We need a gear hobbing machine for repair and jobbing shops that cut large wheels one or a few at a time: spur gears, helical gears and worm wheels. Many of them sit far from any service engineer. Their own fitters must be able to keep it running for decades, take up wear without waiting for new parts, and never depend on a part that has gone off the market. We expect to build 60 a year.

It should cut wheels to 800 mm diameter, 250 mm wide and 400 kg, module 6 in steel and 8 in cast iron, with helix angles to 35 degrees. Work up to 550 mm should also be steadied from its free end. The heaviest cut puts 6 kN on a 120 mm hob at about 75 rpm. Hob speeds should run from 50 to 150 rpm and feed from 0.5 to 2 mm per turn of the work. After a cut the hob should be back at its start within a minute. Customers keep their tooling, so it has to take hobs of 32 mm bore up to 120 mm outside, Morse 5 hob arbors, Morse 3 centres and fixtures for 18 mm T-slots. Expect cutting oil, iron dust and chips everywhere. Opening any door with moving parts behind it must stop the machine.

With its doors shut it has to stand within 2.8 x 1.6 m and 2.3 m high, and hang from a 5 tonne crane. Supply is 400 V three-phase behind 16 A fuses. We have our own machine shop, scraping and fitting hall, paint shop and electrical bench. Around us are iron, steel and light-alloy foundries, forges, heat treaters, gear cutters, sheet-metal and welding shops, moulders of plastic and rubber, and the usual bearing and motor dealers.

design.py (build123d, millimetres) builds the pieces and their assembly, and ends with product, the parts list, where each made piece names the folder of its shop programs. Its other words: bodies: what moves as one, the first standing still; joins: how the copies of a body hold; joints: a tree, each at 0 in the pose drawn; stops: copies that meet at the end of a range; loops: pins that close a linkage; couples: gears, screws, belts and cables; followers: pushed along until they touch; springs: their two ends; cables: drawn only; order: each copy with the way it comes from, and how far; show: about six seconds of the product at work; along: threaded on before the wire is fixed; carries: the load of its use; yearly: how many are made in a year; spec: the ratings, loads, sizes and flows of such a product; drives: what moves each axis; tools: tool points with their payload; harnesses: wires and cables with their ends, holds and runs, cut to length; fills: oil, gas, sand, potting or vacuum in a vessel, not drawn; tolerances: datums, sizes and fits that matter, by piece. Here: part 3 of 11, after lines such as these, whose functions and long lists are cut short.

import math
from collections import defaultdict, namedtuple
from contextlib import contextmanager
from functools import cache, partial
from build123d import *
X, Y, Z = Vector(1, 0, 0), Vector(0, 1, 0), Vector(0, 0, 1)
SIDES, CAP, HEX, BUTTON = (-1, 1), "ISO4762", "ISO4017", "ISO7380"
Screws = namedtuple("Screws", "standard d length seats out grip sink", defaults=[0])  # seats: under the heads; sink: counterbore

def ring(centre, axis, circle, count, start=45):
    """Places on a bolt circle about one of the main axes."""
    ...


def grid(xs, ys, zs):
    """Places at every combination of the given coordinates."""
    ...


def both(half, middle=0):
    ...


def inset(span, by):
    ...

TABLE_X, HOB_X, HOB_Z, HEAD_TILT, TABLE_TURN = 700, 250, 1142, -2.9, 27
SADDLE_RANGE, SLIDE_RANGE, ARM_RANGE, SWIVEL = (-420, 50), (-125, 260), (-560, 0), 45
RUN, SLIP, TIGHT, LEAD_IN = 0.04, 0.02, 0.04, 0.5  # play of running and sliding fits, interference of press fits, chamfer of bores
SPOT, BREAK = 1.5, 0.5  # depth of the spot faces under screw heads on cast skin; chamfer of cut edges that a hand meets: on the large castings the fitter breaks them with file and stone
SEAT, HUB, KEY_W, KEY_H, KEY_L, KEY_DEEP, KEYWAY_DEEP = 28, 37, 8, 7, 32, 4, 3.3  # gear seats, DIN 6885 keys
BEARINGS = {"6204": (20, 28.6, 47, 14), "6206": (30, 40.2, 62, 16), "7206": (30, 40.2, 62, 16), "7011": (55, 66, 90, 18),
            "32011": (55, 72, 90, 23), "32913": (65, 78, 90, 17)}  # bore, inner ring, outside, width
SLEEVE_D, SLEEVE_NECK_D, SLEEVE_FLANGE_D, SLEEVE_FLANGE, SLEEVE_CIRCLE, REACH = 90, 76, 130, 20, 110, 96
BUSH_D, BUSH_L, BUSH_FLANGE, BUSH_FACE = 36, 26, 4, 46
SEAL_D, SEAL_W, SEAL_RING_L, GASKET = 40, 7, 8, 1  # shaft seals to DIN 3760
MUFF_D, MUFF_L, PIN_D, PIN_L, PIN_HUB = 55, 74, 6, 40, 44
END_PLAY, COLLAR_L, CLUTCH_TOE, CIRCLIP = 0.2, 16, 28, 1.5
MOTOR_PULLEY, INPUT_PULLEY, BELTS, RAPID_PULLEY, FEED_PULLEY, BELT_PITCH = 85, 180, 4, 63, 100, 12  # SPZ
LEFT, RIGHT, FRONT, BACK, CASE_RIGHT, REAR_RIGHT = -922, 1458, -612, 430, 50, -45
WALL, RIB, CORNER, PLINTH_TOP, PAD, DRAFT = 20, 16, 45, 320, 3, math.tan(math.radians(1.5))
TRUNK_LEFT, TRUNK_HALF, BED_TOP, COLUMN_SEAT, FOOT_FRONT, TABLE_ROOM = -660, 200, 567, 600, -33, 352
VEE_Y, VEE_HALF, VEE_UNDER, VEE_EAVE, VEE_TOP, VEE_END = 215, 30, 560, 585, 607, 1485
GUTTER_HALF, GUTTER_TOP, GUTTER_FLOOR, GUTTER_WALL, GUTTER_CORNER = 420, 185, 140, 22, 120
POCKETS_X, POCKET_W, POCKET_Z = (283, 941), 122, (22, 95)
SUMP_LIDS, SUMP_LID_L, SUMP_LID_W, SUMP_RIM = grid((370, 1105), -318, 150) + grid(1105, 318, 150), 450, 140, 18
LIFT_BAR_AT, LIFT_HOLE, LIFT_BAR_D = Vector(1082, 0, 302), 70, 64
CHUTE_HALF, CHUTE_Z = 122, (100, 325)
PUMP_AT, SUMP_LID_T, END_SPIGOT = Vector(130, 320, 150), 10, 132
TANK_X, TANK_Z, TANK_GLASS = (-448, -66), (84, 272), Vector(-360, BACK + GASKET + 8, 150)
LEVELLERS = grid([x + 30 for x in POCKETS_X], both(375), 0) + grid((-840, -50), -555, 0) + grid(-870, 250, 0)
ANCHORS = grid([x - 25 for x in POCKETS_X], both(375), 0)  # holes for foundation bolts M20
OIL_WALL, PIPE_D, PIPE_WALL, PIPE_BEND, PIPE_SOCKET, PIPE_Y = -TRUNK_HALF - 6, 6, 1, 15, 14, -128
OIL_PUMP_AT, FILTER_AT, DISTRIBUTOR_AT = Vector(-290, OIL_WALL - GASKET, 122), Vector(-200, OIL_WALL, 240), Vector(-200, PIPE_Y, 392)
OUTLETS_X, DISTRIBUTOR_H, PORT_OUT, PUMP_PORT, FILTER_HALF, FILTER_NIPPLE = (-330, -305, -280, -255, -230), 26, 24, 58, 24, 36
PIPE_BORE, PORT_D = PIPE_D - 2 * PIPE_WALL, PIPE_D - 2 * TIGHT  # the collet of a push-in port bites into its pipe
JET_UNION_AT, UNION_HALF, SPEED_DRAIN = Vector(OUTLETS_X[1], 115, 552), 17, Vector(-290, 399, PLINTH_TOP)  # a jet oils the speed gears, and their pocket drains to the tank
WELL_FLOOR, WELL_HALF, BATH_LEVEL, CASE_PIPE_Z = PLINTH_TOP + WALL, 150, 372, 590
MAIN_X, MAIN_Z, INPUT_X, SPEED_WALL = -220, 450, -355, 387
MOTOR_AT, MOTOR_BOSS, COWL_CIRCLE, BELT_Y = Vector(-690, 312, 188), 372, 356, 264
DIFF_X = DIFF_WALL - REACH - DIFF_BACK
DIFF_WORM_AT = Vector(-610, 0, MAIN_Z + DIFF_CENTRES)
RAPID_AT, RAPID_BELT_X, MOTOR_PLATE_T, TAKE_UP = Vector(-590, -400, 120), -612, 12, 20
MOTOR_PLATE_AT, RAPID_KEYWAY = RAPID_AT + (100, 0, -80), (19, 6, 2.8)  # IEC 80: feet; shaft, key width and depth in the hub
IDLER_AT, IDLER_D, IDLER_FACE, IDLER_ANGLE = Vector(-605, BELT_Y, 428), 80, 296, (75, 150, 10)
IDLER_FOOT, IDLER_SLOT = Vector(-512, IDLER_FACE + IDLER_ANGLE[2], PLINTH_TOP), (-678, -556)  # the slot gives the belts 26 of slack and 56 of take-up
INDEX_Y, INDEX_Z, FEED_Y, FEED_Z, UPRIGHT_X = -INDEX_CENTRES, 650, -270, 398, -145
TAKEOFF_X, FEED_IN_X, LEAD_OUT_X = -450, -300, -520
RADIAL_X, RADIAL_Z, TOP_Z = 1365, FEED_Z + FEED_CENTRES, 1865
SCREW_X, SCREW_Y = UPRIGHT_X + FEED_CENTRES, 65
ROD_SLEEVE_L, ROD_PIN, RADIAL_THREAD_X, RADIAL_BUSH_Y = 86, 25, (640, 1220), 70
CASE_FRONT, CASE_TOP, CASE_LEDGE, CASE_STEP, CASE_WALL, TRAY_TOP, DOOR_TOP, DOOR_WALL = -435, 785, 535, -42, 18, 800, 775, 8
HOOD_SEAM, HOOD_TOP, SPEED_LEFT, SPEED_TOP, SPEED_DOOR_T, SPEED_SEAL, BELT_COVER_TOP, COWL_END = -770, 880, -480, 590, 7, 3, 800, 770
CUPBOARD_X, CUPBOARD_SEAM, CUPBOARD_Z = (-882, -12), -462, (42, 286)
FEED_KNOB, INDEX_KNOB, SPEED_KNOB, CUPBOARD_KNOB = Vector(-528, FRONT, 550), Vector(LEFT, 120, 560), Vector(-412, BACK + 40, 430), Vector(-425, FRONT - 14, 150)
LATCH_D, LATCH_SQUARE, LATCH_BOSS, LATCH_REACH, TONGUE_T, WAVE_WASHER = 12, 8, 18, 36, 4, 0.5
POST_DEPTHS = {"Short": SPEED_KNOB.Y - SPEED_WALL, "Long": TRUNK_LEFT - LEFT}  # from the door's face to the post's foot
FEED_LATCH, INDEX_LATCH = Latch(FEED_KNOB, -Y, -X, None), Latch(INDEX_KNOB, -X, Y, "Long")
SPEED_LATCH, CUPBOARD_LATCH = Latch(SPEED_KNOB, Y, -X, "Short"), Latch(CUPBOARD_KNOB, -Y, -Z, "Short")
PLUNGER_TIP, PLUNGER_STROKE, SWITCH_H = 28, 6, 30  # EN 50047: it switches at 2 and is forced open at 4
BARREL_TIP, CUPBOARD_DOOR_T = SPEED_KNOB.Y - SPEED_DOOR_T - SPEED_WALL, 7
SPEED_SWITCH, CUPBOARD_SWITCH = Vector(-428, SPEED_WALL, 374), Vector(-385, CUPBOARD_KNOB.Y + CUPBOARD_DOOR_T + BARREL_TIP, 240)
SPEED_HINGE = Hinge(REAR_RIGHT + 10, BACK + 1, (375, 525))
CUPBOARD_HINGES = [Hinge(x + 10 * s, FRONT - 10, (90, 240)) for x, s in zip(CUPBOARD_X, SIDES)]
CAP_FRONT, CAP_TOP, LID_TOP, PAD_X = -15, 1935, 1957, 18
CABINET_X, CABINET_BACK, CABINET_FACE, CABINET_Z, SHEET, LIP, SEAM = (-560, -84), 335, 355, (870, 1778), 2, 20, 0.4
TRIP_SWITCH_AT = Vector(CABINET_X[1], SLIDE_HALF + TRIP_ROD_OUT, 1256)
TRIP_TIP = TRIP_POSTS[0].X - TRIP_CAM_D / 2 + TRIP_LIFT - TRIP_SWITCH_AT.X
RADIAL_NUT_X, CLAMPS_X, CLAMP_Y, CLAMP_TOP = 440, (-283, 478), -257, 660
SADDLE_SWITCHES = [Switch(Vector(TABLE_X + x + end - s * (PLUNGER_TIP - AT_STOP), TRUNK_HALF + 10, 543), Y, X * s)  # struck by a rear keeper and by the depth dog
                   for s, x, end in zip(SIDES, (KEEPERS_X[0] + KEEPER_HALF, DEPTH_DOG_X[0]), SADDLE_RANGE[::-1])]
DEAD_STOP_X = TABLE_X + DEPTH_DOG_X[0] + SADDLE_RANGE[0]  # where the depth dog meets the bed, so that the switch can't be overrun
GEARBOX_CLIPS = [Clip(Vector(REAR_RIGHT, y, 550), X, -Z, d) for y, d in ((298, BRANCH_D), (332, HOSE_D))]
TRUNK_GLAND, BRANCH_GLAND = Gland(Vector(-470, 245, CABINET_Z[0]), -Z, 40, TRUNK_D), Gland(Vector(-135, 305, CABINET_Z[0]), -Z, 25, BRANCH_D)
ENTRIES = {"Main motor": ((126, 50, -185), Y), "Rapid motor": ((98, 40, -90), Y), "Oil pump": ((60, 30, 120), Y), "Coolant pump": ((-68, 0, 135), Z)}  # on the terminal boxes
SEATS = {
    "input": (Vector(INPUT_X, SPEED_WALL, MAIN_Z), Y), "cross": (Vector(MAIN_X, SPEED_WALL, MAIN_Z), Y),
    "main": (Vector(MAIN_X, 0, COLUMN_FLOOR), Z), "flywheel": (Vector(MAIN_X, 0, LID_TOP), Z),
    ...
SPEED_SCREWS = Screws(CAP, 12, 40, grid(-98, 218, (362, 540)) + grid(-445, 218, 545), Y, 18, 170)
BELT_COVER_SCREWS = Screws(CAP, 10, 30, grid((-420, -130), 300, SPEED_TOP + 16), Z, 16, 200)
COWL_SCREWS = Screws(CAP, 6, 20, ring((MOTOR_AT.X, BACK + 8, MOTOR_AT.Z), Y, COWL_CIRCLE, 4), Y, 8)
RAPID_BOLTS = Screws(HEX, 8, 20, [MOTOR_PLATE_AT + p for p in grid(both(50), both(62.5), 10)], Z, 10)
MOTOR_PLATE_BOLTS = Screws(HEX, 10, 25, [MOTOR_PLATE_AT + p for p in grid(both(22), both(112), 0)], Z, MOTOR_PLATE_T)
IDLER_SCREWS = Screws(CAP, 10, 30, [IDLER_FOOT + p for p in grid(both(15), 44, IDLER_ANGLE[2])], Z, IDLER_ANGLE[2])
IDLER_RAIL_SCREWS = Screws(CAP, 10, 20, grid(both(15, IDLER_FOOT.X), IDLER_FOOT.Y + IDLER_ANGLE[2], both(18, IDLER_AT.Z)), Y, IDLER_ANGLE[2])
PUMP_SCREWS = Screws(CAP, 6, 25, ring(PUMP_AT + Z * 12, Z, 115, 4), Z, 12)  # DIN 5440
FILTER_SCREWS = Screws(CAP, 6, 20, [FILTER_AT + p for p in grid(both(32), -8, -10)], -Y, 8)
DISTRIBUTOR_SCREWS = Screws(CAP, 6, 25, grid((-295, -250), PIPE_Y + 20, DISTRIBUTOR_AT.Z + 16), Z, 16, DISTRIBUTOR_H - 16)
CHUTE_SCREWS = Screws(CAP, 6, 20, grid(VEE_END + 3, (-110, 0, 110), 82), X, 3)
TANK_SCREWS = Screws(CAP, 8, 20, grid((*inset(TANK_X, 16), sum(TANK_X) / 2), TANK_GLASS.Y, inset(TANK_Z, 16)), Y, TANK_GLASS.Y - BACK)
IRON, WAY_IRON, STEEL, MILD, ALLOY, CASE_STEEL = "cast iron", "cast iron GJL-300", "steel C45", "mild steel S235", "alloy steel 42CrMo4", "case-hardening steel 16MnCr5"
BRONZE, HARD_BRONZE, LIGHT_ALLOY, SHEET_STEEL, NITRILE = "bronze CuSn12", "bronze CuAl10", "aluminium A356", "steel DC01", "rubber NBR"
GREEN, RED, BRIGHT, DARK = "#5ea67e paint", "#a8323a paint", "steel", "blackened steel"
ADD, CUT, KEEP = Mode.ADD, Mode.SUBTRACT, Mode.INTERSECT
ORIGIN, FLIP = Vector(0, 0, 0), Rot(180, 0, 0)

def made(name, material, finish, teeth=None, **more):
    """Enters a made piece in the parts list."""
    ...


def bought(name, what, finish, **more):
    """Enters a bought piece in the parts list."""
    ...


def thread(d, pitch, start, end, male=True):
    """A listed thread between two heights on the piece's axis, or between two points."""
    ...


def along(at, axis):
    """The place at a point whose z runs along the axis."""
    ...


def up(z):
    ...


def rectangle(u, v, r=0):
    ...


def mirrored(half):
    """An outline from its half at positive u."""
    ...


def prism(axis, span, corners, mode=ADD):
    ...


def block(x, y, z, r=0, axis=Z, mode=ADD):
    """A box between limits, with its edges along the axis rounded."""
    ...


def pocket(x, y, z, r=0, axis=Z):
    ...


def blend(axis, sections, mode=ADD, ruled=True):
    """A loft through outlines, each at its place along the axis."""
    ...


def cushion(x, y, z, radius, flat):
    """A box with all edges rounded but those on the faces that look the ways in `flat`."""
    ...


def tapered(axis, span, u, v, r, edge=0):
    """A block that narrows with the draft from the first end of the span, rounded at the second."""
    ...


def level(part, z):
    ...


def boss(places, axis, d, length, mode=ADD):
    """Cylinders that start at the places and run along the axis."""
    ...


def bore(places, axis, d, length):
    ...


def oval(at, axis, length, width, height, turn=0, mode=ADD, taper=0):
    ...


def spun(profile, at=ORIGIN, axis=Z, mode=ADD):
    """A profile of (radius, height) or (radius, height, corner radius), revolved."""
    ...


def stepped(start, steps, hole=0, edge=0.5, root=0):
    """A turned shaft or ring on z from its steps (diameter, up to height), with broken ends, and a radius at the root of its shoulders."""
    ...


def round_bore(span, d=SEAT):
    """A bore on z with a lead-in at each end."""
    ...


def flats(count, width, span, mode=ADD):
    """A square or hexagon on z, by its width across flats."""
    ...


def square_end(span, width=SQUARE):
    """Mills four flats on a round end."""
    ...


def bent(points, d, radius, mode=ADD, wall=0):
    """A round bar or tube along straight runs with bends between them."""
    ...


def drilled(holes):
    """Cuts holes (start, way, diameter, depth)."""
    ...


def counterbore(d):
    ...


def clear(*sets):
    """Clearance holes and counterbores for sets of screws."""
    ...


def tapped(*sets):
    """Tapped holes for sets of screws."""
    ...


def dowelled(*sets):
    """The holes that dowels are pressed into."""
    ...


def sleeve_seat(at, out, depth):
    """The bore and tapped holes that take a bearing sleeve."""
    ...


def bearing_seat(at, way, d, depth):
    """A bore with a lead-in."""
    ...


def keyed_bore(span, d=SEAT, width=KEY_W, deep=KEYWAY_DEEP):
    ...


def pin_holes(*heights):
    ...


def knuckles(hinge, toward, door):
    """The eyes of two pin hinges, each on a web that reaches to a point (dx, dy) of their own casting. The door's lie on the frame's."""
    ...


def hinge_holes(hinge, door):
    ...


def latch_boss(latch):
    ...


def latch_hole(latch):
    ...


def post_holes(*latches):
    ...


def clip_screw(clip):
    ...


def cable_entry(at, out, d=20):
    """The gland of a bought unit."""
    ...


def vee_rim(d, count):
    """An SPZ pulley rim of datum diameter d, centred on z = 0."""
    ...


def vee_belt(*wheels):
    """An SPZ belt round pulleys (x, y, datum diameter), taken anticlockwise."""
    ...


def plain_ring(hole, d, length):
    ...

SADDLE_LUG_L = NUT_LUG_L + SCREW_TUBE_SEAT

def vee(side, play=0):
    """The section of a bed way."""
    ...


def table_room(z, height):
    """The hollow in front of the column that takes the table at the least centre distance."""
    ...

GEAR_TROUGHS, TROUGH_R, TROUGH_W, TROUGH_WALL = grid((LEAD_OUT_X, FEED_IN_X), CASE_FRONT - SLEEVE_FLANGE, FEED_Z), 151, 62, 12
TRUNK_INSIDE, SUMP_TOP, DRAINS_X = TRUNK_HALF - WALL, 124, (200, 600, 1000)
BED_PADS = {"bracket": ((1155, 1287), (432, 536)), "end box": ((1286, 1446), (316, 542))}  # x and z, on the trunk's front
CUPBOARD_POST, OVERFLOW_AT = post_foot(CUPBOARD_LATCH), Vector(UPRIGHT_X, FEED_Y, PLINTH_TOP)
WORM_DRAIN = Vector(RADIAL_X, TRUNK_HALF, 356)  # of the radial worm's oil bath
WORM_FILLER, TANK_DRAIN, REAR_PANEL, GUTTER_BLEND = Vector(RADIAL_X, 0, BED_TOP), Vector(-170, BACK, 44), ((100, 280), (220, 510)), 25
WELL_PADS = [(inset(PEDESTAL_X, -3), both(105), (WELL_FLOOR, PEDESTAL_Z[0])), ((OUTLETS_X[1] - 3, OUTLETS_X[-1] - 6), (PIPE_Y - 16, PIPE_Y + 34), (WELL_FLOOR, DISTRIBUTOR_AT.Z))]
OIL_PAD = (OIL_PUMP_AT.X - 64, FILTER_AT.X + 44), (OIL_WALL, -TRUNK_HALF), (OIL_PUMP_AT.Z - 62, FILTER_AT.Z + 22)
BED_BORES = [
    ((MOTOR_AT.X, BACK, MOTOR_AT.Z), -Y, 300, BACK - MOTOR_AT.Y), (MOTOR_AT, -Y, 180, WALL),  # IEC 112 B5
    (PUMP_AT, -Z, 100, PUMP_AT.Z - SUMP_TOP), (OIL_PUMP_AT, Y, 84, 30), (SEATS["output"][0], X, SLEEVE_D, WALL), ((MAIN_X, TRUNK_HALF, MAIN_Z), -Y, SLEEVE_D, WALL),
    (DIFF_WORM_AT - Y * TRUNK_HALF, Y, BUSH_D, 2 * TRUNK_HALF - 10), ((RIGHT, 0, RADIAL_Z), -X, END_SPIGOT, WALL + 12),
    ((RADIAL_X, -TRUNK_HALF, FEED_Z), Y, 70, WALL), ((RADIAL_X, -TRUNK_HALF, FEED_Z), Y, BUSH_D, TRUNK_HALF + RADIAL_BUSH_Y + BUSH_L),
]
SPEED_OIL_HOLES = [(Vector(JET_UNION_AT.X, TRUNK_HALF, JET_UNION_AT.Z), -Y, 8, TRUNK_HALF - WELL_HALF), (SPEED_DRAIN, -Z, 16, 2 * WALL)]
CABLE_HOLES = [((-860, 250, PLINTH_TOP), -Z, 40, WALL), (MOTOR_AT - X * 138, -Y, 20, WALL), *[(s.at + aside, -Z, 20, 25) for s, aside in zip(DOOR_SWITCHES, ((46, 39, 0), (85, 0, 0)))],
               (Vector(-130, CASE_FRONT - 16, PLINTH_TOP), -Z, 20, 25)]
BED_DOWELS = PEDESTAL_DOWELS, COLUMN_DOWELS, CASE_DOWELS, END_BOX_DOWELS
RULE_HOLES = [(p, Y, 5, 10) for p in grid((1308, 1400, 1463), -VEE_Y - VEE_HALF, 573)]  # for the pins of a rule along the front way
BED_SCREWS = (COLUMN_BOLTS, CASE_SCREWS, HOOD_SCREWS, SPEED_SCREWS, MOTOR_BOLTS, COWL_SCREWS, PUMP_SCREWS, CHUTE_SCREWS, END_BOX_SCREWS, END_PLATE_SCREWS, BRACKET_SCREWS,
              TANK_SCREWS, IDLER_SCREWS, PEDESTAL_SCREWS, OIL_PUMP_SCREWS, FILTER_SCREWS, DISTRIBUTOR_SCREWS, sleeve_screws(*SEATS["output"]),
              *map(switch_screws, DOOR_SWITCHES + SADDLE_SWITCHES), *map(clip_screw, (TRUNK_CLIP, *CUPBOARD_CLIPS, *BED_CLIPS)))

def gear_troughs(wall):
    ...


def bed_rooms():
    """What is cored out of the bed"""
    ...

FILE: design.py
def bed_casting():
    side, trough = TRUNK_HALF - PAD, GUTTER_HALF - GUTTER_WALL
    least, most = (TABLE_X + RADIAL_NUT_X + travel for travel in SADDLE_RANGE)
    pockets = [(x, s) for x in POCKETS_X for s in SIDES]
    with BuildPart() as bed:
        # gutters along both sides
        prism(Z, (0, GUTTER_TOP), [(-100, -GUTTER_HALF), (RIGHT, -GUTTER_HALF, GUTTER_CORNER), (RIGHT, GUTTER_HALF, GUTTER_CORNER), (-100, GUTTER_HALF)])
        for s in SIDES:
            end = RIGHT - GUTTER_WALL
            prism(Z, (GUTTER_FLOOR, GUTTER_TOP), [(-75, s * 150), (end, s * 150), (end, s * trough, GUTTER_CORNER - GUTTER_WALL), (-75, s * trough)], CUT)
        fillet(level(bed, GUTTER_TOP), 8)
        # plinth, trunk with its pads, column seat and ways
        prism(Z, (0, PLINTH_TOP), [(LEFT, FRONT, 30), (CASE_RIGHT, FRONT, CORNER), (CASE_RIGHT, 0), (REAR_RIGHT, 0), (REAR_RIGHT, BACK, 8), (LEFT, BACK, 30)])
        boss((MOTOR_AT.X, BACK, MOTOR_AT.Z), -Y, MOTOR_BOSS, BACK - MOTOR_AT.Y + WALL)
        prism(Z, (0, BED_TOP), [(TRUNK_LEFT, -side), (RIGHT, -side, 12), (RIGHT, side, 12), (TRUNK_LEFT, side)])
        block((TRUNK_LEFT, FOOT_FRONT), both(TRUNK_HALF), (PLINTH_TOP, COLUMN_SEAT))
        table_room(BED_TOP, 50)
        for x, z in BED_PADS.values():
            block(x, (-TRUNK_HALF, -side), z, 10, Y)
        block(REAR_PANEL[0], (side, TRUNK_HALF), REAR_PANEL[1], 20, Y)
        prism(Z, (0, GUTTER_TOP - 8), [(CASE_RIGHT + u, -GUTTER_HALF - v, r) for u, v, r in
                                       ((-5, -5, 0), (-5, GUTTER_BLEND + 1, 0), (0, GUTTER_BLEND + 1, 0), (0, 0, GUTTER_BLEND), (GUTTER_BLEND + 1, 0, 0), (GUTTER_BLEND + 1, -5, 0))])
        boss(WORM_DRAIN, -Y, 36, WALL / 2)
        for switch, end in zip(SADDLE_SWITCHES, (SADDLE_SWITCHES[0].at.X - 12, DEAD_STOP_X)):
            block((switch.at.X - 50 * switch.way.X, end), (side, switch.at.Y), (switch.at.Z - 18, VEE_UNDER))
        for s, hinge in zip(SIDES, CUPBOARD_HINGES):
            prism(X, (FOOT_FRONT, VEE_END), vee(s))
            knuckles(hinge, (s * 8, 14), False)
        block((RIGHT - WALL, VEE_END), both(TRUNK_HALF), (VEE_UNDER, BED_TOP))
        prism(Y, both(300), [(VEE_END - 16, VEE_TOP), (VEE_END, VEE_EAVE), (VEE_END, VEE_TOP)], CUT)
        blend(X, [(RIGHT - 1, rectangle(both(165), (40, 400), 30)), (VEE_END, rectangle(both(142), (62, 345), 20))])
        for at in SUMP_LIDS:
            oval(at, -Z, SUMP_LID_L - 6, SUMP_LID_W - 6, 12)
            oval(at, -Z, SUMP_LID_L - 2 * SUMP_RIM, SUMP_LID_W - 2 * SUMP_RIM, at.Z - SUMP_TOP, mode=CUT)
        boss(PUMP_AT, -Z, 136, 12)
        # openings: deck, chute, gear well, cupboard, tank, and the slots of the belts
        with BuildPart(mode=CUT):
            block((0, most), both(150), (430, BED_TOP), 30)
            block((0, VEE_END), both(CHUTE_HALF), CHUTE_Z, 14, X)
            block((TRUNK_LEFT + WALL, -108), both(WELL_HALF), (MAIN_Z, COLUMN_SEAT), 7)
            block(inset(CUPBOARD_X, 16), (FRONT, FRONT + WALL), inset(CUPBOARD_Z, 12), 20, Y)
            block(inset(TANK_X, 30), (BACK - WALL, BACK), inset(TANK_Z, 30), 15, Y)
            block(both(20, RAPID_BELT_X), (-400, -230), (280, PLINTH_TOP), 10)
            block((-760, -372), (225, MOTOR_AT.Y - WALL), (150, PLINTH_TOP))
        add(bed_rooms(), mode=CUT)
        # the backs of the lifting pockets; the rib that stops the saddle's lug; bosses and pads for what is fitted inside
        with BuildPart():
            add([cushion(both(POCKET_W / 2 + 14, x), (s * 290, s * trough), (0, POCKET_Z[1] + 14), 16, [-Z, Y * s]) for x, s in pockets])
            block((least - SADDLE_LUG_L - RIB, least - SADDLE_LUG_L), both(TRUNK_INSIDE), (380, RADIAL_Z - 28))
            block(both(35, RADIAL_X), (RADIAL_BUSH_Y, RADIAL_BUSH_Y + BUSH_L), (340, FEED_Z + 32), 8, Y)
            boss(grid(DIFF_WORM_AT.X, (-TRUNK_INSIDE - 5, WELL_HALF), DIFF_WORM_AT.Z), Y, 64, TRUNK_INSIDE + 5 - WELL_HALF)
            boss(grid(LIFT_BAR_AT.X, (-TRUNK_INSIDE, TRUNK_INSIDE - 15), LIFT_BAR_AT.Z), Y, 110, 15)
            for x in DRAINS_X:
                block(both(30, x), both(TRUNK_INSIDE), (CHUTE_Z[0] - 30, CHUTE_Z[0] - 5), 8, Y)
            for pad in WELL_PADS:
                block(*pad, 8)
            block(*OIL_PAD, 12, Y)
            add(gear_troughs(TROUGH_WALL))
            block(both(70, MOTOR_PLATE_AT.X), both(135, MOTOR_PLATE_AT.Y), (WALL, MOTOR_PLATE_AT.Z - MOTOR_PLATE_T), 10)
            block(both(16, CUPBOARD_POST.X), (CUPBOARD_POST.Y, CUPBOARD_POST.Y + 22), (WALL - 10, CUPBOARD_POST.Z + 16), 8, Y)
            block(both(18, CUPBOARD_SWITCH.X), (CUPBOARD_SWITCH.Y, CUPBOARD_SWITCH.Y + 22), (CUPBOARD_SWITCH.Z - 18, PLINTH_TOP - 10), 8, Y)
            block(both(30, OVERFLOW_AT.X), (OVERFLOW_AT.Y - 30, -TRUNK_HALF), (FILTER_AT.Z + 24, PLINTH_TOP - 10), 10, Y)
        with BuildPart(mode=CUT):
            add(gear_troughs(0))
            # lifting pockets
            add([cushion(both(POCKET_W / 2, x), (s * 304, s * GUTTER_HALF), POCKET_Z, 10, [Y * s]) for x, s in pockets])
            # oil runs back to the tank from the gear well, and by a duct from the gear case
            block(both(17, OVERFLOW_AT.X), (OVERFLOW_AT.Y - 17, -215), (FILTER_AT.Z + 36, PLINTH_TOP))
            block(both(17, OVERFLOW_AT.X), (-220, -160), (FILTER_AT.Z + 36, PLINTH_TOP - 12))
            block(both(20, FILTER_AT.X), (-148, -78), (280, WELL_FLOOR), 12)
            block(both(16, OUTLETS_X[2]), (-TRUNK_HALF, -WELL_HALF), (CASE_PIPE_Z - 12, COLUMN_SEAT + 10), 8, Y)
        # cored holes: lifting bar, radial screw, coolant between chip room and sumps, cables
        drilled([(LIFT_BAR_AT - Y * TRUNK_HALF, Y, LIFT_HOLE, 2 * TRUNK_HALF), ((1300, 0, RADIAL_Z), -X, 50, 30), ((-850, -TRUNK_HALF, 250), Y, 40, 2 * TRUNK_HALF),
                 *[(p, Y, 36, 2 * TRUNK_HALF) for p in grid(DRAINS_X, -TRUNK_HALF, CHUTE_Z[0] + 4)], *[(p, -Z, 32, WALL) for p in grid(750, both(300), GUTTER_FLOOR)]])
    return bed.part


@made("Bed", WAY_IRON, GREEN)
def make_bed():
    with BuildPart() as bed:
        add(bed_casting())
        drilled([*BED_BORES, *CABLE_HOLES, *SPEED_OIL_HOLES, (FILTER_AT, Y, 18, 30), (CUPBOARD_SWITCH, Y, 18, 22), (WORM_DRAIN, -Y, 16, 32), (TANK_DRAIN, -Y, 16, 32),
                 (WORM_FILLER, -Z, 10, WALL + 2), *RULE_HOLES,
                 *[((hinge.x, hinge.y, z), -Z, 8, 20) for hinge in CUPBOARD_HINGES for z in hinge.heights],
                 # levelling screws, foundation bolts and motor plate
                 *[(p, Z, 24, 25) for p in LEVELLERS], *[(p, Z, 22, 25) for p in ANCHORS], *[(p, -Z, MOTOR_PLATE_BOLTS.d, p.Z) for p in MOTOR_PLATE_BOLTS.seats]])
        post_holes(INDEX_LATCH, CUPBOARD_LATCH)
        dowelled(*BED_DOWELS)
        tapped(*BED_SCREWS)
    return bed.part


@made("Sump lid", IRON, "#59614f paint")
def make_sump_lid():
    with BuildPart() as lid:
        oval(ORIGIN, Z, SUMP_LID_L, SUMP_LID_W, SUMP_LID_T, taper=2)
        fillet(level(lid, SUMP_LID_T), 5)
        oval(ORIGIN, -Z, SUMP_LID_L - 2 * SUMP_RIM - 3, SUMP_LID_W - 2 * SUMP_RIM - 3, 8, taper=5)
        oval(ORIGIN, -Z, SUMP_LID_L - 2 * SUMP_RIM - 19, SUMP_LID_W - 2 * SUMP_RIM - 19, 8, mode=CUT, taper=-5)
    return lid.part


TRAY_X, TRAY_Y, TRAY_H, TRAY_WALL, TRAY_LIP = both(184), both(96), 72, 9, 3


def tray_body(wall, radius):
    return tapered(Z, (TRAY_H, wall), inset(TRAY_X, wall), inset(TRAY_Y, wall), 20 - wall, radius)


@made("Chip tray", IRON, GREEN, inside="#4a3530 paint")
def make_chip_tray():
    with BuildPart() as tray:
        add(tray_body(0, 5))
        add(tray_body(TRAY_WALL, 5), mode=CUT)
        fillet(level(tray, TRAY_H), TRAY_LIP)
    return tray.part


@made("Lifting bar", STEEL, DARK)
def make_lifting_bar():
    with BuildPart() as bar:
        stepped(-295, [(LIFT_BAR_D, 295)], edge=2)
    return bar.part


@made("Chute plate", MILD, DARK)
def make_chute_plate():
    with BuildPart() as plate:
        block((VEE_END, VEE_END + CHUTE_SCREWS.grip), both(138), (66, 190), 4, X)
        clear(CHUTE_SCREWS)
    return plate.part


@made("Tank cover", MILD, GREEN)
def make_tank_cover():
    with BuildPart() as cover:
        block(TANK_X, (BACK + GASKET, TANK_GLASS.Y), TANK_Z, 14, Y)
        clear(TANK_SCREWS)
        bore(TANK_GLASS, -Y, 33, TANK_SCREWS.grip)
    return cover.part


@made("Tank gasket", NITRILE, "black rubber")
def make_tank_gasket():
    with BuildPart() as gasket:
        block(inset(TANK_X, 1), (BACK, BACK + GASKET), inset(TANK_Z, 1), 13, Y)
        pocket(inset(TANK_X, 30), (BACK, BACK + GASKET), inset(TANK_Z, 30), 15, Y)
        clear(TANK_SCREWS)
    return gasket.part

def cupboard_door_casting(side):
    edge, hinge = CUPBOARD_X[side > 0], CUPBOARD_HINGES[side > 0]
    seam, face = CUPBOARD_SEAM + side, CUPBOARD_KNOB.Y
    with BuildPart() as door:
        prism(Y, (face, FRONT - 1), [(seam, CUPBOARD_Z[0]), (edge, CUPBOARD_Z[0], 28), (edge, CUPBOARD_Z[1], 28), (seam, CUPBOARD_Z[1])])
        fillet([e for e in door.faces().sort_by(Axis.Y)[0].edges() if abs(e.center().X - seam) > 1], 8)
        add(tapered(Y, (FRONT, face + CUPBOARD_DOOR_T), inset(sorted((seam, edge)), 45), inset(CUPBOARD_Z, 20), 15, 4), mode=CUT)
        knuckles(hinge, (-side * 18, 8), True)
        if side > 0:
            latch_boss(CUPBOARD_LATCH)
        else:  # a lip that the right door shuts on
            prism(Z, (200, 245), [(seam - 16, FRONT - 1), (seam, FRONT - 1), (seam, FRONT), (seam + 16, FRONT), (seam + 16, FRONT + 7, 3), (seam - 16, FRONT + 7, 3)])
    return door.part


def door_of(casting, hinge, latch=None):
    """A cast door with the holes for its hinge pins and its latch."""
    with BuildPart() as door:
        add(casting)
        hinge_holes(hinge, True)
        if latch:
            latch_hole(latch)
    return door.part


@made("Left cupboard door", IRON, GREEN)
def make_left_cupboard_door():
    return door_of(cupboard_door_casting(-1), CUPBOARD_HINGES[0])


@made("Right cupboard door", IRON, GREEN)
def make_right_cupboard_door():
    return door_of(cupboard_door_casting(1), CUPBOARD_HINGES[1], CUPBOARD_LATCH)


# ---------------------------------------------------------------- door latches and switches
TONGUE_SEAT = LATCH_BOSS + WAVE_WASHER


def latch_knob(head):
    """A knob whose spindle ends in a square for the tongue."""
    r, end = (LATCH_D - 2 * RUN) / 2, 0.2 - TONGUE_SEAT - TONGUE_T
    with BuildPart() as knob:
        spun([(0, end), (r, end), (r, 0), *head])
        square_end((end, -TONGUE_SEAT), LATCH_SQUARE - 0.1)
        bore(Z * end, Z, 5, 18)
    return knob.part


@made("Cupboard knob", STEEL, BRIGHT)
def make_cupboard_knob():
    return latch_knob([(8, 0), (6, 7), (10.5, 12), (10.5, 20, 5), (0, 20)])


@made("Door knob", STEEL, BRIGHT)
def make_door_knob():
    return latch_knob([(13, 0), (13, 4), (7, 7), (7, 29), (11, 33), (11, 45, 5), (0, 45)])


@made("Latch tongue", MILD, "zinc steel")
def make_latch_tongue():
    with BuildPart() as tongue:
        prism(Z, (0, TONGUE_T), [(-12, -13, 10), (LATCH_REACH - 4.5, -7, 6), (LATCH_REACH - 4.5, 7, 6), (-12, 13, 10)])
        flats(4, LATCH_SQUARE + 0.1, (0, TONGUE_T), CUT)
    return tongue.part


@bought("Latch spring washer", "DIN137 M12", DARK)
def make_latch_spring_washer():
    return plain_ring(13, 24, WAVE_WASHER)


POST_THREAD, POST_FLATS, POST_FLAT = thread(10, 1.5, -16, -3), 13, (6, 20)


def latch_post(kind):
    """The tongue turns in under its head"""
    head = POST_DEPTHS[kind] - TONGUE_SEAT + END_PLAY
    with BuildPart() as post:
        stepped(-16, [(10, -3), (7.7, 0), (16, head - 8), (8, head), (16, head + 4)], edge=1)
        for s in SIDES:
            pocket(both(10), (s * POST_FLATS / 2, s * 10), POST_FLAT)
    return post.part


@made("Short latch post", STEEL, DARK, threads=[POST_THREAD])
def make_short_latch_post():
    return latch_post("Short")


STRIKE_ANGLE, STRIKE_W, STRIKE_AT = (115, 50, 6), 24, Vector(TRUNK_LEFT - 0.5, FRONT + TONGUE_SEAT - END_PLAY - 6, FEED_KNOB.Z)
STRIKE_SCREWS = Screws(CAP, 6, 20, [STRIKE_AT + p for p in grid(STRIKE_ANGLE[2], (18, 38), 0)], X, STRIKE_ANGLE[2])


@made("Latch strike", MILD, "zinc steel")
def make_latch_strike():
    """A length of angle on the index housing. The feed door's tongue turns in behind it, clear in front of the change gears"""
    (reach, foot, wall), (x, y, z) = STRIKE_ANGLE, STRIKE_AT
    with BuildPart() as strike:
        block((x, x + reach), (y, y + wall), both(STRIKE_W / 2, z))
        block((x, x + wall), (y, y + foot), both(STRIKE_W / 2, z))
        clear(STRIKE_SCREWS)
    return strike.part


@made("Long latch post", STEEL, DARK, threads=[POST_THREAD])
def make_long_latch_post():
    return latch_post("Long")


LIMIT_SWITCH = "plunger limit switch EN 50047, 2 NC + 1 NO, 24 V 3 A"


def switch_housing():
    with BuildPart() as switch:
        block((-55, 8), both(15.5), (0, SWITCH_H), 3)
        block((8, 19), both(12), both(12, SWITCH_H / 2), 3, X)
        bore((19, 0, SWITCH_H / 2), -X, 7.1, 19 + 16 + PLUNGER_STROKE - PLUNGER_TIP)
        bore(grid(0, both(10), 0), Z, 4.3, SWITCH_H)
    return switch.part


def switch_plunger():
    with BuildPart() as plunger:
        spun([(0, -16), (3.5, -16), (3.5, 0, 2), (0, 0)], Vector(PLUNGER_TIP, 0, SWITCH_H / 2), X)
    return plunger.part


@bought("Limit switch", LIMIT_SWITCH, "dark grey plastic", grams=75)
def make_limit_switch():
    return switch_housing()


@bought("Switch plunger", LIMIT_SWITCH, BRIGHT, grams=5)
def make_switch_plunger():
    return switch_plunger()


INTERLOCK_SWITCH = "plunger limit switch EN 50047, 2 NO, 24 V 3 A, oil-tight"


@bought("Feed switch", INTERLOCK_SWITCH, "dark grey plastic", grams=75)
def make_feed_switch():
    return switch_housing()


@bought("Feed switch plunger", INTERLOCK_SWITCH, BRIGHT, grams=5)
def make_feed_switch_plunger():
    return switch_plunger()


@bought("Barrel switch", "plunger door switch M18x1.5, 1 NC + 1 NO, 24 V 3 A", "zinc steel", grams=110, threads=[thread(18, 1.5, 0, -22)])
def make_barrel_switch():
    with BuildPart() as switch:
        stepped(-30, [(12, -22), (18, BARREL_TIP - 12), (7, BARREL_TIP)])
        flats(6, 24, (0, 6))
    return switch.part


TRIP_SWITCH = "roller plunger switch with panel bush M12x1, 1 NC, 24 V 3 A"
TRIP_SWITCH_PLACE, TRIP_SWITCH_BACK = along(TRIP_SWITCH_AT, X), -SHEET - 26


@bought("Trip switch", TRIP_SWITCH, "dark grey plastic", grams=60, threads=[thread(12, 1, -SHEET, 12)])
def make_trip_switch():
    """Sits inside the cabinet; z = 0 on the outside of the wall"""
    with BuildPart() as switch:
        block((-32, 18), both(9), (TRIP_SWITCH_BACK, -SHEET), 3)
        boss(Z * -SHEET, Z, 12, 12 + SHEET)
        bore(Z * 12, -Z, 8.1, 22)
    return switch.part


@bought("Trip switch plunger", TRIP_SWITCH, BRIGHT, grams=12)
def make_trip_switch_plunger():
    with BuildPart() as plunger:
        boss(Z * -3, Z, 8, TRIP_TIP - 4)
        boss((0, -2, TRIP_TIP - 4.5), Y, 9, 4)
    return plunger.part


@bought("Switch nut", "thin nut M12x1, 17 across flats", "zinc steel", material=MILD, threads=[thread(12, 1, 0, 4, False)])
def make_switch_nut():
    with BuildPart() as nut:
        flats(6, 17, (0, 4))
        bore(ORIGIN, Z, 12, 4)
    return nut.part


# ---------------------------------------------------------------- oil and coolant
OIL_PUMP = "gear pump with motor 400 V 0.06 kW, 1 l/min, relief valve 2.5 bar, suction strainer, push-in port 6"


@bought("Oil pump", OIL_PUMP, "grey paint", grams=4200)
def make_oil_pump():
    """Flange on z = 0, port toward +x; pump and strainer reach into the tank"""
    port = Vector(PUMP_PORT, 0, PORT_OUT - GASKET)
    with BuildPart() as pump:
        spun([(0, -62), (34, -62, 3), (34, -8), (41.9, -8), (41.9, 0), (60, 0), (60, 12), (36, 12), (36, 40), (45, 44), (45, 190, 12), (0, 190)])
        boss((-20, 0, -62), -Z, 36, 70)
        boss(port, -X, 16, 26)
        block((40, 76), both(30), (90, 150), 5, X)
        cable_entry(*ENTRIES["Oil pump"])
        bore(port, -X, PORT_D, PIPE_SOCKET)
        bore(ring(ORIGIN, Z, 104, 4), Z, 6.6, 12)
    return pump.part


@made("Pump gasket", NITRILE, "black rubber")
def make_pump_gasket():
    with BuildPart() as gasket:
        add(plain_ring(84.5, 120, GASKET))
        bore(ring(ORIGIN, Z, 104, 4), Z, 6.6, GASKET)
    return gasket.part


@bought("Oil filter", "oil line filter 25 micron, 10 bar, with wall nipple and push-in ports 6", "aluminium", grams=520)
def make_oil_filter():
    with BuildPart() as oil_filter:
        block(both(40), (-8, 0), both(18), 6, Y)
        block(both(FILTER_HALF), (-50, 0), both(18), 4, Y)
        spun([(0, 0), (20, 0), (20, 88, 12), (0, 88)], Vector(0, -28, -18), -Z)
        boss(ORIGIN, Y, 18 - RUN, FILTER_NIPPLE)
        bore(Y * FILTER_NIPPLE, -Y, PORT_D, PIPE_SOCKET)
        bore((-FILTER_HALF, -PORT_OUT, 0), X, PORT_D, PIPE_SOCKET)
        # in at the side, down into the bowl, and up out of the element's middle
        spun([(0, 6), (17, 6), (17, 84, 10), (0, 84)], Vector(0, -28, -18), -Z, CUT)
        drilled([((-FILTER_HALF, -PORT_OUT, 0), X, PIPE_BORE, 19), ((-7, -PORT_OUT, 1), -Z, PIPE_BORE + 0.2, 26), ((0, -28, 3), -Z, PIPE_BORE + 1, 28), (Y * FILTER_NIPPLE, -Y, PIPE_BORE, FILTER_NIPPLE + 28)])
        bore([p - FILTER_AT for p in FILTER_SCREWS.seats], Y, 6.6, 8)
    return oil_filter.part


@bought("Oil distributor", "oil distributor with five throttles, push-in ports 6", "aluminium", grams=390)
def make_oil_distributor():
    outlets = grid([x - DISTRIBUTOR_AT.X for x in OUTLETS_X], 0, DISTRIBUTOR_H)
    with BuildPart() as distributor:
        block((outlets[0].X - 10, 12), (-13, 30), (0, DISTRIBUTOR_H), 2)
        bore(outlets, -Z, PORT_D, PIPE_SOCKET)
        bore(ORIGIN, Z, PORT_D, PIPE_SOCKET)
        drilled([(ORIGIN, Z, PIPE_BORE, 20), ((3, 0, 20), -X, 5, 21), ((-15, 0, 20), -Z, PIPE_BORE, 14), ((-12, 0, 6), -X, 5, -outlets[0].X - 9), *[(p, -Z, PIPE_BORE, 20) for p in outlets]])
        with Locations(-DISTRIBUTOR_AT):
            clear(DISTRIBUTOR_SCREWS)
    return distributor.part


def route(start, *legs):
    """The corners of a pipe: each leg runs along an axis as far as a coordinate."""
    corners = [Vector(start)]
    for axis, to in legs:
        corners.append(corners[-1] + axis * (to - corners[-1].dot(axis)))
    return corners


OUTLETS = grid(OUTLETS_X, PIPE_Y, DISTRIBUTOR_AT.Z + DISTRIBUTOR_H - PIPE_SOCKET)
PIPES = {
    "Pump pipe": route((OIL_PUMP_AT.X, OIL_WALL - PORT_OUT, OIL_PUMP_AT.Z + PUMP_PORT - PIPE_SOCKET), (Z, FILTER_AT.Z), (X, FILTER_AT.X - FILTER_HALF + PIPE_SOCKET)),
    "Filter pipe": route(FILTER_AT + Y * (FILTER_NIPPLE - PIPE_SOCKET), (Y, PIPE_Y), (Z, DISTRIBUTOR_AT.Z + PIPE_SOCKET)),
    "Speed gear pipe": route(OUTLETS[1], (Z, JET_UNION_AT.Z), (Y, JET_UNION_AT.Y - UNION_HALF + PIPE_SOCKET)),
    "Differential oil pipe": route(OUTLETS[0], (Z, MAIN_Z + 15), (X, DIFF_X - 22), (Y, -80)),
    "Gear case oil pipe": route(OUTLETS[2], (Z, CASE_PIPE_Z), (Y, INDEX_Y), (X, TAKEOFF_X + 72)),
    "Oil riser": route(OUTLETS[3], (Z, CAP_TOP - 8), (X, UPRIGHT_X), (Y, SCREW_Y), (Z, TOP_Z + 33)),
    "Bevel oil pipe": route(OUTLETS[4], (Z, MAIN_Z + 35), (Y, -76)),
    "Speed gear jet": route(JET_UNION_AT + Y * (UNION_HALF - PIPE_SOCKET), (Y, SPEED_WALL + 33), (Z, JET_UNION_AT.Z - 22)),
}


def oil_pipe(name):
    with BuildPart() as pipe:
        bent(PIPES[name], PIPE_D, PIPE_BEND, wall=PIPE_WALL)
    return pipe.part


@made("Pump pipe", "copper", "copper")
def make_pump_pipe():
    return oil_pipe("Pump pipe")


@made("Filter pipe", "copper", "copper")
def make_filter_pipe():
    return oil_pipe("Filter pipe")


@made("Differential oil pipe", "copper", "copper")
def make_differential_oil_pipe():
    return oil_pipe("Differential oil pipe")


@made("Gear case oil pipe", "copper", "copper")
def make_gear_case_oil_pipe():
    return oil_pipe("Gear case oil pipe")


@made("Oil riser", "copper", "copper")
def make_oil_riser():
    return oil_pipe("Oil riser")


@made("Bevel oil pipe", "copper", "copper")
def make_bevel_oil_pipe():
    return oil_pipe("Bevel oil pipe")


@made("Speed gear pipe", "copper", "copper")
def make_speed_gear_pipe():
    return oil_pipe("Speed gear pipe")


@made("Speed gear jet", "copper", "copper")
def make_speed_gear_jet():
    return oil_pipe("Speed gear jet")


@bought("Pipe union", "straight push-in union 6, 10 bar", "brass", grams=18)
def make_pipe_union():
    with BuildPart() as union:
        stepped(-UNION_HALF, [(12, UNION_HALF)], edge=1)
        drilled([(Z * -UNION_HALF, Z, PIPE_BORE, 2 * UNION_HALF), *[(Z * s * UNION_HALF, Z * -s, PORT_D, PIPE_SOCKET) for s in SIDES]])
    return union.part


OVERFLOW_D = 50


@made("Overflow pipe", STEEL, DARK)
def make_overflow_pipe():
    """Sets the level of the oil bath in the gear case"""
    with BuildPart() as pipe:
        stepped(0, [(OVERFLOW_D + 2 * TIGHT, 18), (28, BATH_LEVEL - PLINTH_TOP)], 20, 1)
    return pipe.part


@bought("Coolant pump", "immersion coolant pump 400 V 0.12 kW, 20 l/min, stem 120", GREEN, grams=6500, threads=[thread(20.96, 1.814, (0, -75, 30), (0, -60, 30), False)])
def make_coolant_pump():
    with BuildPart() as pump:
        spun([(0, -120), (48, -120), (48, -85), (25, -75), (25, 0), (65, 0), (65, 12), (42, 12), (42, 45), (52, 50), (52, 140), (49, 142), (49, 172, 15), (0, 172)])
        block((-85, -45), both(30), (80, 135), 5)
        cable_entry(*ENTRIES["Coolant pump"])
        boss((0, 0, 30), -Y, 28, 75)
        bore((0, -75, 30), Y, 20.96, 15)  # G1/2
        bore([p - PUMP_AT for p in PUMP_SCREWS.seats], -Z, 7, 12)
    return pump.part


# ---------------------------------------------------------------- main drive
MAIN_MOTOR, RAPID_MOTOR = "three-phase motor IEC 112M B5, 400 V 4 kW 1440 rpm", "three-phase motor IEC 80 B3, 400 V 0.75 kW 1400 rpm"


def cooling_fins(radius, span, count):
    with Locations(up(sum(span) / 2)), PolarLocations(radius, count, 180 / count):
        Box(24, 4, span[1] - span[0])


@bought("Main motor", MAIN_MOTOR, "grey paint", grams=36000)
def make_main_motor():
    with BuildPart() as motor:
        spun([(0, -325), (110, -325, 25), (110, -245), (96, -245), (96, -60), (80, -50), (80, -14), (125, -14), (125, 0), (90, 0), (90, 4), (0, 4)])
        cooling_fins(98, (-245, -65), 24)
        block((90, 150), both(50), (-235, -135), 8, X)
        cable_entry(*ENTRIES["Main motor"])
        bore((0, 0, 4), -Z, 30.1, 284)
        bore((0, 0, 4), -Z, 150, 7)
        bore(ring(ORIGIN, Z, 215, 4), -Z, 14.5, 14)
    return motor.part


@bought("Main motor shaft", MAIN_MOTOR, BRIGHT, grams=1900, threads=[thread(10, 1.5, 38, 60, False)])
def make_main_motor_shaft():
    with BuildPart() as shaft:
        stepped(-280, [(30, 0), (SEAT, 60)])
        oval((10, 0, 30), X, 50, KEY_W, KEY_H)
        bore((0, 0, 60), -Z, 10, 26)
    return shaft.part


@bought("Rapid motor", RAPID_MOTOR, "grey paint", grams=10000)
def make_rapid_motor():
    with BuildPart() as motor:
        spun([(0, -240), (78, -240, 18), (78, -175), (64, -175), (64, -2, 15), (0, -2)])
        cooling_fins(65, (-175, -30), 20)
        block((-80, -70), both(77), (-165, -35))
        block((60, 120), both(40), (-130, -50), 6, X)
        cable_entry(*ENTRIES["Rapid motor"])
        bore(ORIGIN, -Z, 20.1, 200)
        feet = grid(-70, both(62.5), both(50, -100))
        bore(feet, -X, 10, 10)
        bore(feet, X, 20, 140)
    return motor.part


@bought("Rapid motor shaft", RAPID_MOTOR, BRIGHT, grams=580)
def make_rapid_motor_shaft():
    with BuildPart() as shaft:
        stepped(-200, [(20, 0), (19, 40)])
        oval((6, 0, 20), X, 32, 6, 6)
    return shaft.part


@made("Motor pulley", IRON, BRIGHT)
def make_motor_pulley():
    shoulder = BELT_Y - MOTOR_AT.Y
    with BuildPart() as pulley:
        vee_rim(MOTOR_PULLEY, BELTS)
        boss((0, 0, shoulder), Z, 52, 25)
        keyed_bore((shoulder, 30))
        bore((0, 0, shoulder + 60), Z, 40, 30)
    return pulley.part


INPUT_HUB = SPEED_WALL - REACH - BELT_Y
PULLEY_WEB = [(30, HUB - INPUT_HUB), (32, -8, 4), (70, -8, 4), (72, 30)]


@made("Input pulley", IRON, BRIGHT)
def make_input_pulley():
    with BuildPart() as pulley:
        vee_rim(INPUT_PULLEY, BELTS)
        spun([(0, HUB - INPUT_HUB), *PULLEY_WEB, (0, 30)], mode=CUT)
        boss((0, 0, -INPUT_HUB), Z, 40, 5)
        keyed_bore((-INPUT_HUB, HUB - INPUT_HUB))
    return pulley.part


@made("Rapid pulley", IRON, BRIGHT)
def make_rapid_pulley():
    with BuildPart() as pulley:
        vee_rim(RAPID_PULLEY, 1)
        boss(ORIGIN, -Z, 42, 21)
        keyed_bore((-21, 8), *RAPID_KEYWAY)
        bore((0, 0, -14), -X, 8, 30)
    return pulley.part


CASE_INSIDE = (TRUNK_LEFT + CASE_WALL, CASE_RIGHT - CASE_WALL)
FEED_PULLEY_HUB = RAPID_BELT_X - TRUNK_LEFT - BUSH_L


@made("Feed pulley", IRON, BRIGHT)
def make_feed_pulley():
    with BuildPart() as pulley:
        vee_rim(FEED_PULLEY, 1)
        boss(ORIGIN, -Z, PIN_HUB, FEED_PULLEY_HUB)
        round_bore((-FEED_PULLEY_HUB, 8))
        pin_holes(7 - FEED_PULLEY_HUB)
    return pulley.part


IDLER_BORE, _, IDLER_BEARING_D, IDLER_BEARING_W = BEARINGS["6204"]
IDLER_HALF, IDLER_SHOULDER = (BELTS - 1) * BELT_PITCH / 2 + 8, IDLER_FACE - BELT_Y
IDLER_END = -IDLER_HALF - END_PLAY


@made("Idler pulley", IRON, BRIGHT)
def make_idler_pulley():
    """Runs inside the slack span, and is drawn along its rail to take up the belts"""
    with BuildPart() as pulley:
        vee_rim(IDLER_D, BELTS)
        bore(Z * -IDLER_HALF, Z, IDLER_BEARING_D - 5, 2 * IDLER_HALF)
        for s in SIDES:
            bearing_seat(Z * s * IDLER_HALF, Z * -s, IDLER_BEARING_D, IDLER_BEARING_W)
    return pulley.part


@made("Idler stud", STEEL, BRIGHT, threads=[thread(12, 1.75, IDLER_END - 17, IDLER_END - 3), thread(12, 1.75, IDLER_SHOULDER + 6, IDLER_SHOULDER + 28)])
def make_idler_stud():
    with BuildPart() as stud:
        stepped(IDLER_END - 17, [(12, IDLER_END - 3), (9.4, IDLER_END), (IDLER_BORE, IDLER_HALF), (28, IDLER_SHOULDER), (12, IDLER_SHOULDER + 28)], edge=1)
    return stud.part


@made("Idler bracket", MILD, DARK)
def make_idler_bracket():
    """A length of angle 150 x 75 x 10"""
    (foot, height, t), x, y = IDLER_ANGLE, both(30, IDLER_FOOT.X), IDLER_FOOT.Y
    with BuildPart() as bracket:
        block(x, (y, y + foot), (PLINTH_TOP, PLINTH_TOP + t))
        block(x, (y, y + t), (PLINTH_TOP, PLINTH_TOP + height))
        clear(IDLER_SCREWS, IDLER_RAIL_SCREWS)
    return bracket.part


@made("Idler rail", MILD, DARK)
def make_idler_rail():
    """The idler's stud is clamped in its slot"""
    t = IDLER_ANGLE[2]
    with BuildPart() as rail:
        block((IDLER_SLOT[0] - 25, IDLER_FOOT.X + 30), (IDLER_FACE, IDLER_FOOT.Y), both(35, IDLER_AT.Z), 8, Y)
        oval((sum(IDLER_SLOT) / 2, IDLER_FACE, IDLER_AT.Z), Y, IDLER_SLOT[1] - IDLER_SLOT[0] + 13, 13, t, 90, CUT)
        bore([p - Y * t for p in IDLER_RAIL_SCREWS.seats], -Y, IDLER_RAIL_SCREWS.d, t)
    return rail.part


@made("Motor plate", MILD, DARK)
def make_motor_plate():
    """Slides in its slots to take up the rapid motor's belt"""
    with BuildPart() as plate:
        prism(Z, (-MOTOR_PLATE_T, 0), mirrored([(42, -150, 10), (42, -85, 10), (70, -85, 10), (70, 85, 10), (42, 85, 10), (42, 150, 10)]))
        for seat in MOTOR_PLATE_BOLTS.seats:
            oval(seat - MOTOR_PLATE_AT, -Z, 2 * TAKE_UP + 11, 11, MOTOR_PLATE_T, 90, CUT)
        with Locations(-MOTOR_PLATE_AT):
            tapped(RAPID_BOLTS)
    return plate.part


@bought("Main belt", "V-belt SPZ 1337", "black rubber", material="rubber CR")
def make_main_belt():
    return vee_belt((MOTOR_AT.X, MOTOR_AT.Z, MOTOR_PULLEY), (INPUT_X, MAIN_Z, INPUT_PULLEY), (IDLER_AT.X, IDLER_AT.Z, IDLER_D))


@bought("Rapid belt", "link V-belt SPZ 875, joined by hand", "black rubber", material="rubber PU")
def make_rapid_belt():
    """It opens at any link, and so goes round the feed shaft between its two bearings."""
    return vee_belt((RAPID_AT.Y, RAPID_AT.Z, RAPID_PULLEY), (FEED_Y, FEED_Z, FEED_PULLEY))


SPEED_X, SPEED_Z, SPEED_WALL_T = (SPEED_LEFT, REAR_RIGHT), (PLINTH_TOP, SPEED_TOP), 22
SPEED_POCKET, SPEED_DOOR = (inset(SPEED_X, 22), inset(SPEED_Z, 20), 25), ((SPEED_LEFT + 10, REAR_RIGHT), (PLINTH_TOP + 4, SPEED_TOP - 8), 26)  # x, z and corners
GEARBOX_OIL_HOLES = [(Vector(JET_UNION_AT.X, SPEED_WALL, JET_UNION_AT.Z), -Y, PIPE_D + 0.1, SPEED_WALL_T), (Vector(JET_UNION_AT.X, TRUNK_HALF, JET_UNION_AT.Z), Y, 8, 18), (SPEED_DRAIN, Z, 14, 20)]


def speed_gearbox_casting():
    with BuildPart() as box:
        block(SPEED_X, (TRUNK_HALF, BACK), SPEED_Z, 8)
        pocket((SPEED_LEFT - 20, REAR_RIGHT - 16), (TRUNK_HALF + 18, SPEED_WALL - SPEED_WALL_T), (PLINTH_TOP - 20, SPEED_TOP - 20), 12, Y)
        boss(SPEED_SCREWS.seats, Y, 36, SPEED_WALL - TRUNK_HALF - 30)
        prism(Y, (SPEED_WALL, BACK), rectangle(*SPEED_POCKET), CUT)
        knuckles(SPEED_HINGE, (-16, -16), False)
        bore((INPUT_X, TRUNK_HALF, MAIN_Z), Y, 50, 18)
    return box.part


@made("Speed gearbox", IRON, GREEN)
def make_speed_gearbox():
    with BuildPart() as box:
        add(speed_gearbox_casting())
        sleeve_seat(*SEATS["input"], SPEED_WALL_T)
        sleeve_seat(*SEATS["cross"], SPEED_WALL - TRUNK_HALF)
        drilled([(SPEED_SWITCH, -Y, 18, SPEED_WALL_T), *GEARBOX_OIL_HOLES])
        clear(SPEED_SCREWS)
        tapped(BELT_COVER_SCREWS, *map(clip_screw, GEARBOX_CLIPS))
        post_holes(SPEED_LATCH)
        hinge_holes(SPEED_HINGE, False)
    return box.part


def speed_door_casting():
    with BuildPart() as door:
        prism(Y, (BACK + SPEED_SEAL, SPEED_KNOB.Y), rectangle(*SPEED_DOOR))
        fillet(door.faces().sort_by(Axis.Y)[-1].edges(), 14)
        add(tapered(Y, (BACK, SPEED_KNOB.Y - SPEED_DOOR_T), *SPEED_POCKET, 6), mode=CUT)
        latch_boss(SPEED_LATCH)
        knuckles(SPEED_HINGE, (-14, 16), True)
    return door.part


@made("Speed door", IRON, GREEN)
def make_speed_door():
    return door_of(speed_door_casting(), SPEED_HINGE, SPEED_LATCH)


@made("Speed door gasket", NITRILE, "black rubber")
def make_speed_door_gasket():
    """Soft and thick, to seal on the door's rim as it is cast"""
    with BuildPart() as gasket:
        prism(Y, (BACK, BACK + SPEED_SEAL), rectangle(*(inset(span, -10) for span in SPEED_POCKET[:2]), SPEED_POCKET[2] + 10))
        prism(Y, (BACK, BACK + SPEED_SEAL), rectangle(*SPEED_POCKET), CUT)
    return gasket.part


def belt_cover_casting():
    x, y = (LEFT, REAR_RIGHT), (TRUNK_HALF + 2, BACK)
    with BuildPart() as cover:
        add(cushion(x, y, (PLINTH_TOP, BELT_COVER_TOP), CORNER, [-Z, -Y]))
        add(cushion(inset(x, DOOR_WALL), inset(y, DOOR_WALL), (PLINTH_TOP, BELT_COVER_TOP - DOOR_WALL), CORNER - DOOR_WALL, [-Z, -Y]), mode=CUT)
        pocket((SPEED_LEFT - 2, 0), (0, BACK), (0, SPEED_TOP))
        pocket((LEFT + DOOR_WALL, 0), (0, y[0] + DOOR_WALL), (0, SPEED_TOP))
        bore((MOTOR_AT.X, BACK, MOTOR_AT.Z), -Y, MOTOR_BOSS + 6, 30)
        boss([p - Z * BELT_COVER_SCREWS.grip for p in BELT_COVER_SCREWS.seats], Z, 36, BELT_COVER_TOP - SPEED_TOP - 2)
        # the cover slides on past the conduit from the cabinet
        pocket((TRUNK_LEFT, TRUNK_GLAND.at.X + 20), (0, y[0] + DOOR_WALL), (SPEED_TOP, BELT_COVER_TOP - DOOR_WALL))
        pocket(both(17, TRUNK_GLAND.at.X), (0, TRUNK_GLAND.at.Y + 17), (BELT_COVER_TOP - 60, BELT_COVER_TOP), 15)
    return cover.part


@made("Belt cover", IRON, GREEN)
def make_belt_cover():
    with BuildPart() as cover:
        add(belt_cover_casting())
        clear(BELT_COVER_SCREWS)
    return cover.part


COWL_R, COWL_L, COWL_INLET, COWL_OUTLET = MOTOR_BOSS / 2, COWL_END - BACK, 130, (both(60), (25, 125))
COWL_FLANGE, COWL_SEAT_R = COWL_SCREWS.grip + SPOT, (COWL_CIRCLE - counterbore(COWL_SCREWS.d)) / 2
COWL_SEAT = rectangle(both(7.5), (COWL_SCREWS.grip, 14), 2.2)  # the screws' seats are milled from the side, as the flutes are too long for a spot facer
COWL_OUTSIDE = [(0, 0), (COWL_R, 0), (COWL_R - 0.3, COWL_FLANGE), (COWL_R - 7, COWL_FLANGE, 3), (COWL_R - 11, 190, 260), (105, COWL_L, 12), (0, COWL_L)]

def cowl_flutes(wall):
    """The flutes over the screws, or the beads that stand for them inside."""
    with BuildPart(mode=Mode.PRIVATE) as flutes:
        for at in ring(ORIGIN, Z, COWL_CIRCLE + 4, 4):
            spun([(0, COWL_FLANGE - wall), (8 + wall, COWL_FLANGE - wall), (13 + wall, 260), (0, 260)], at)
    return flutes.part
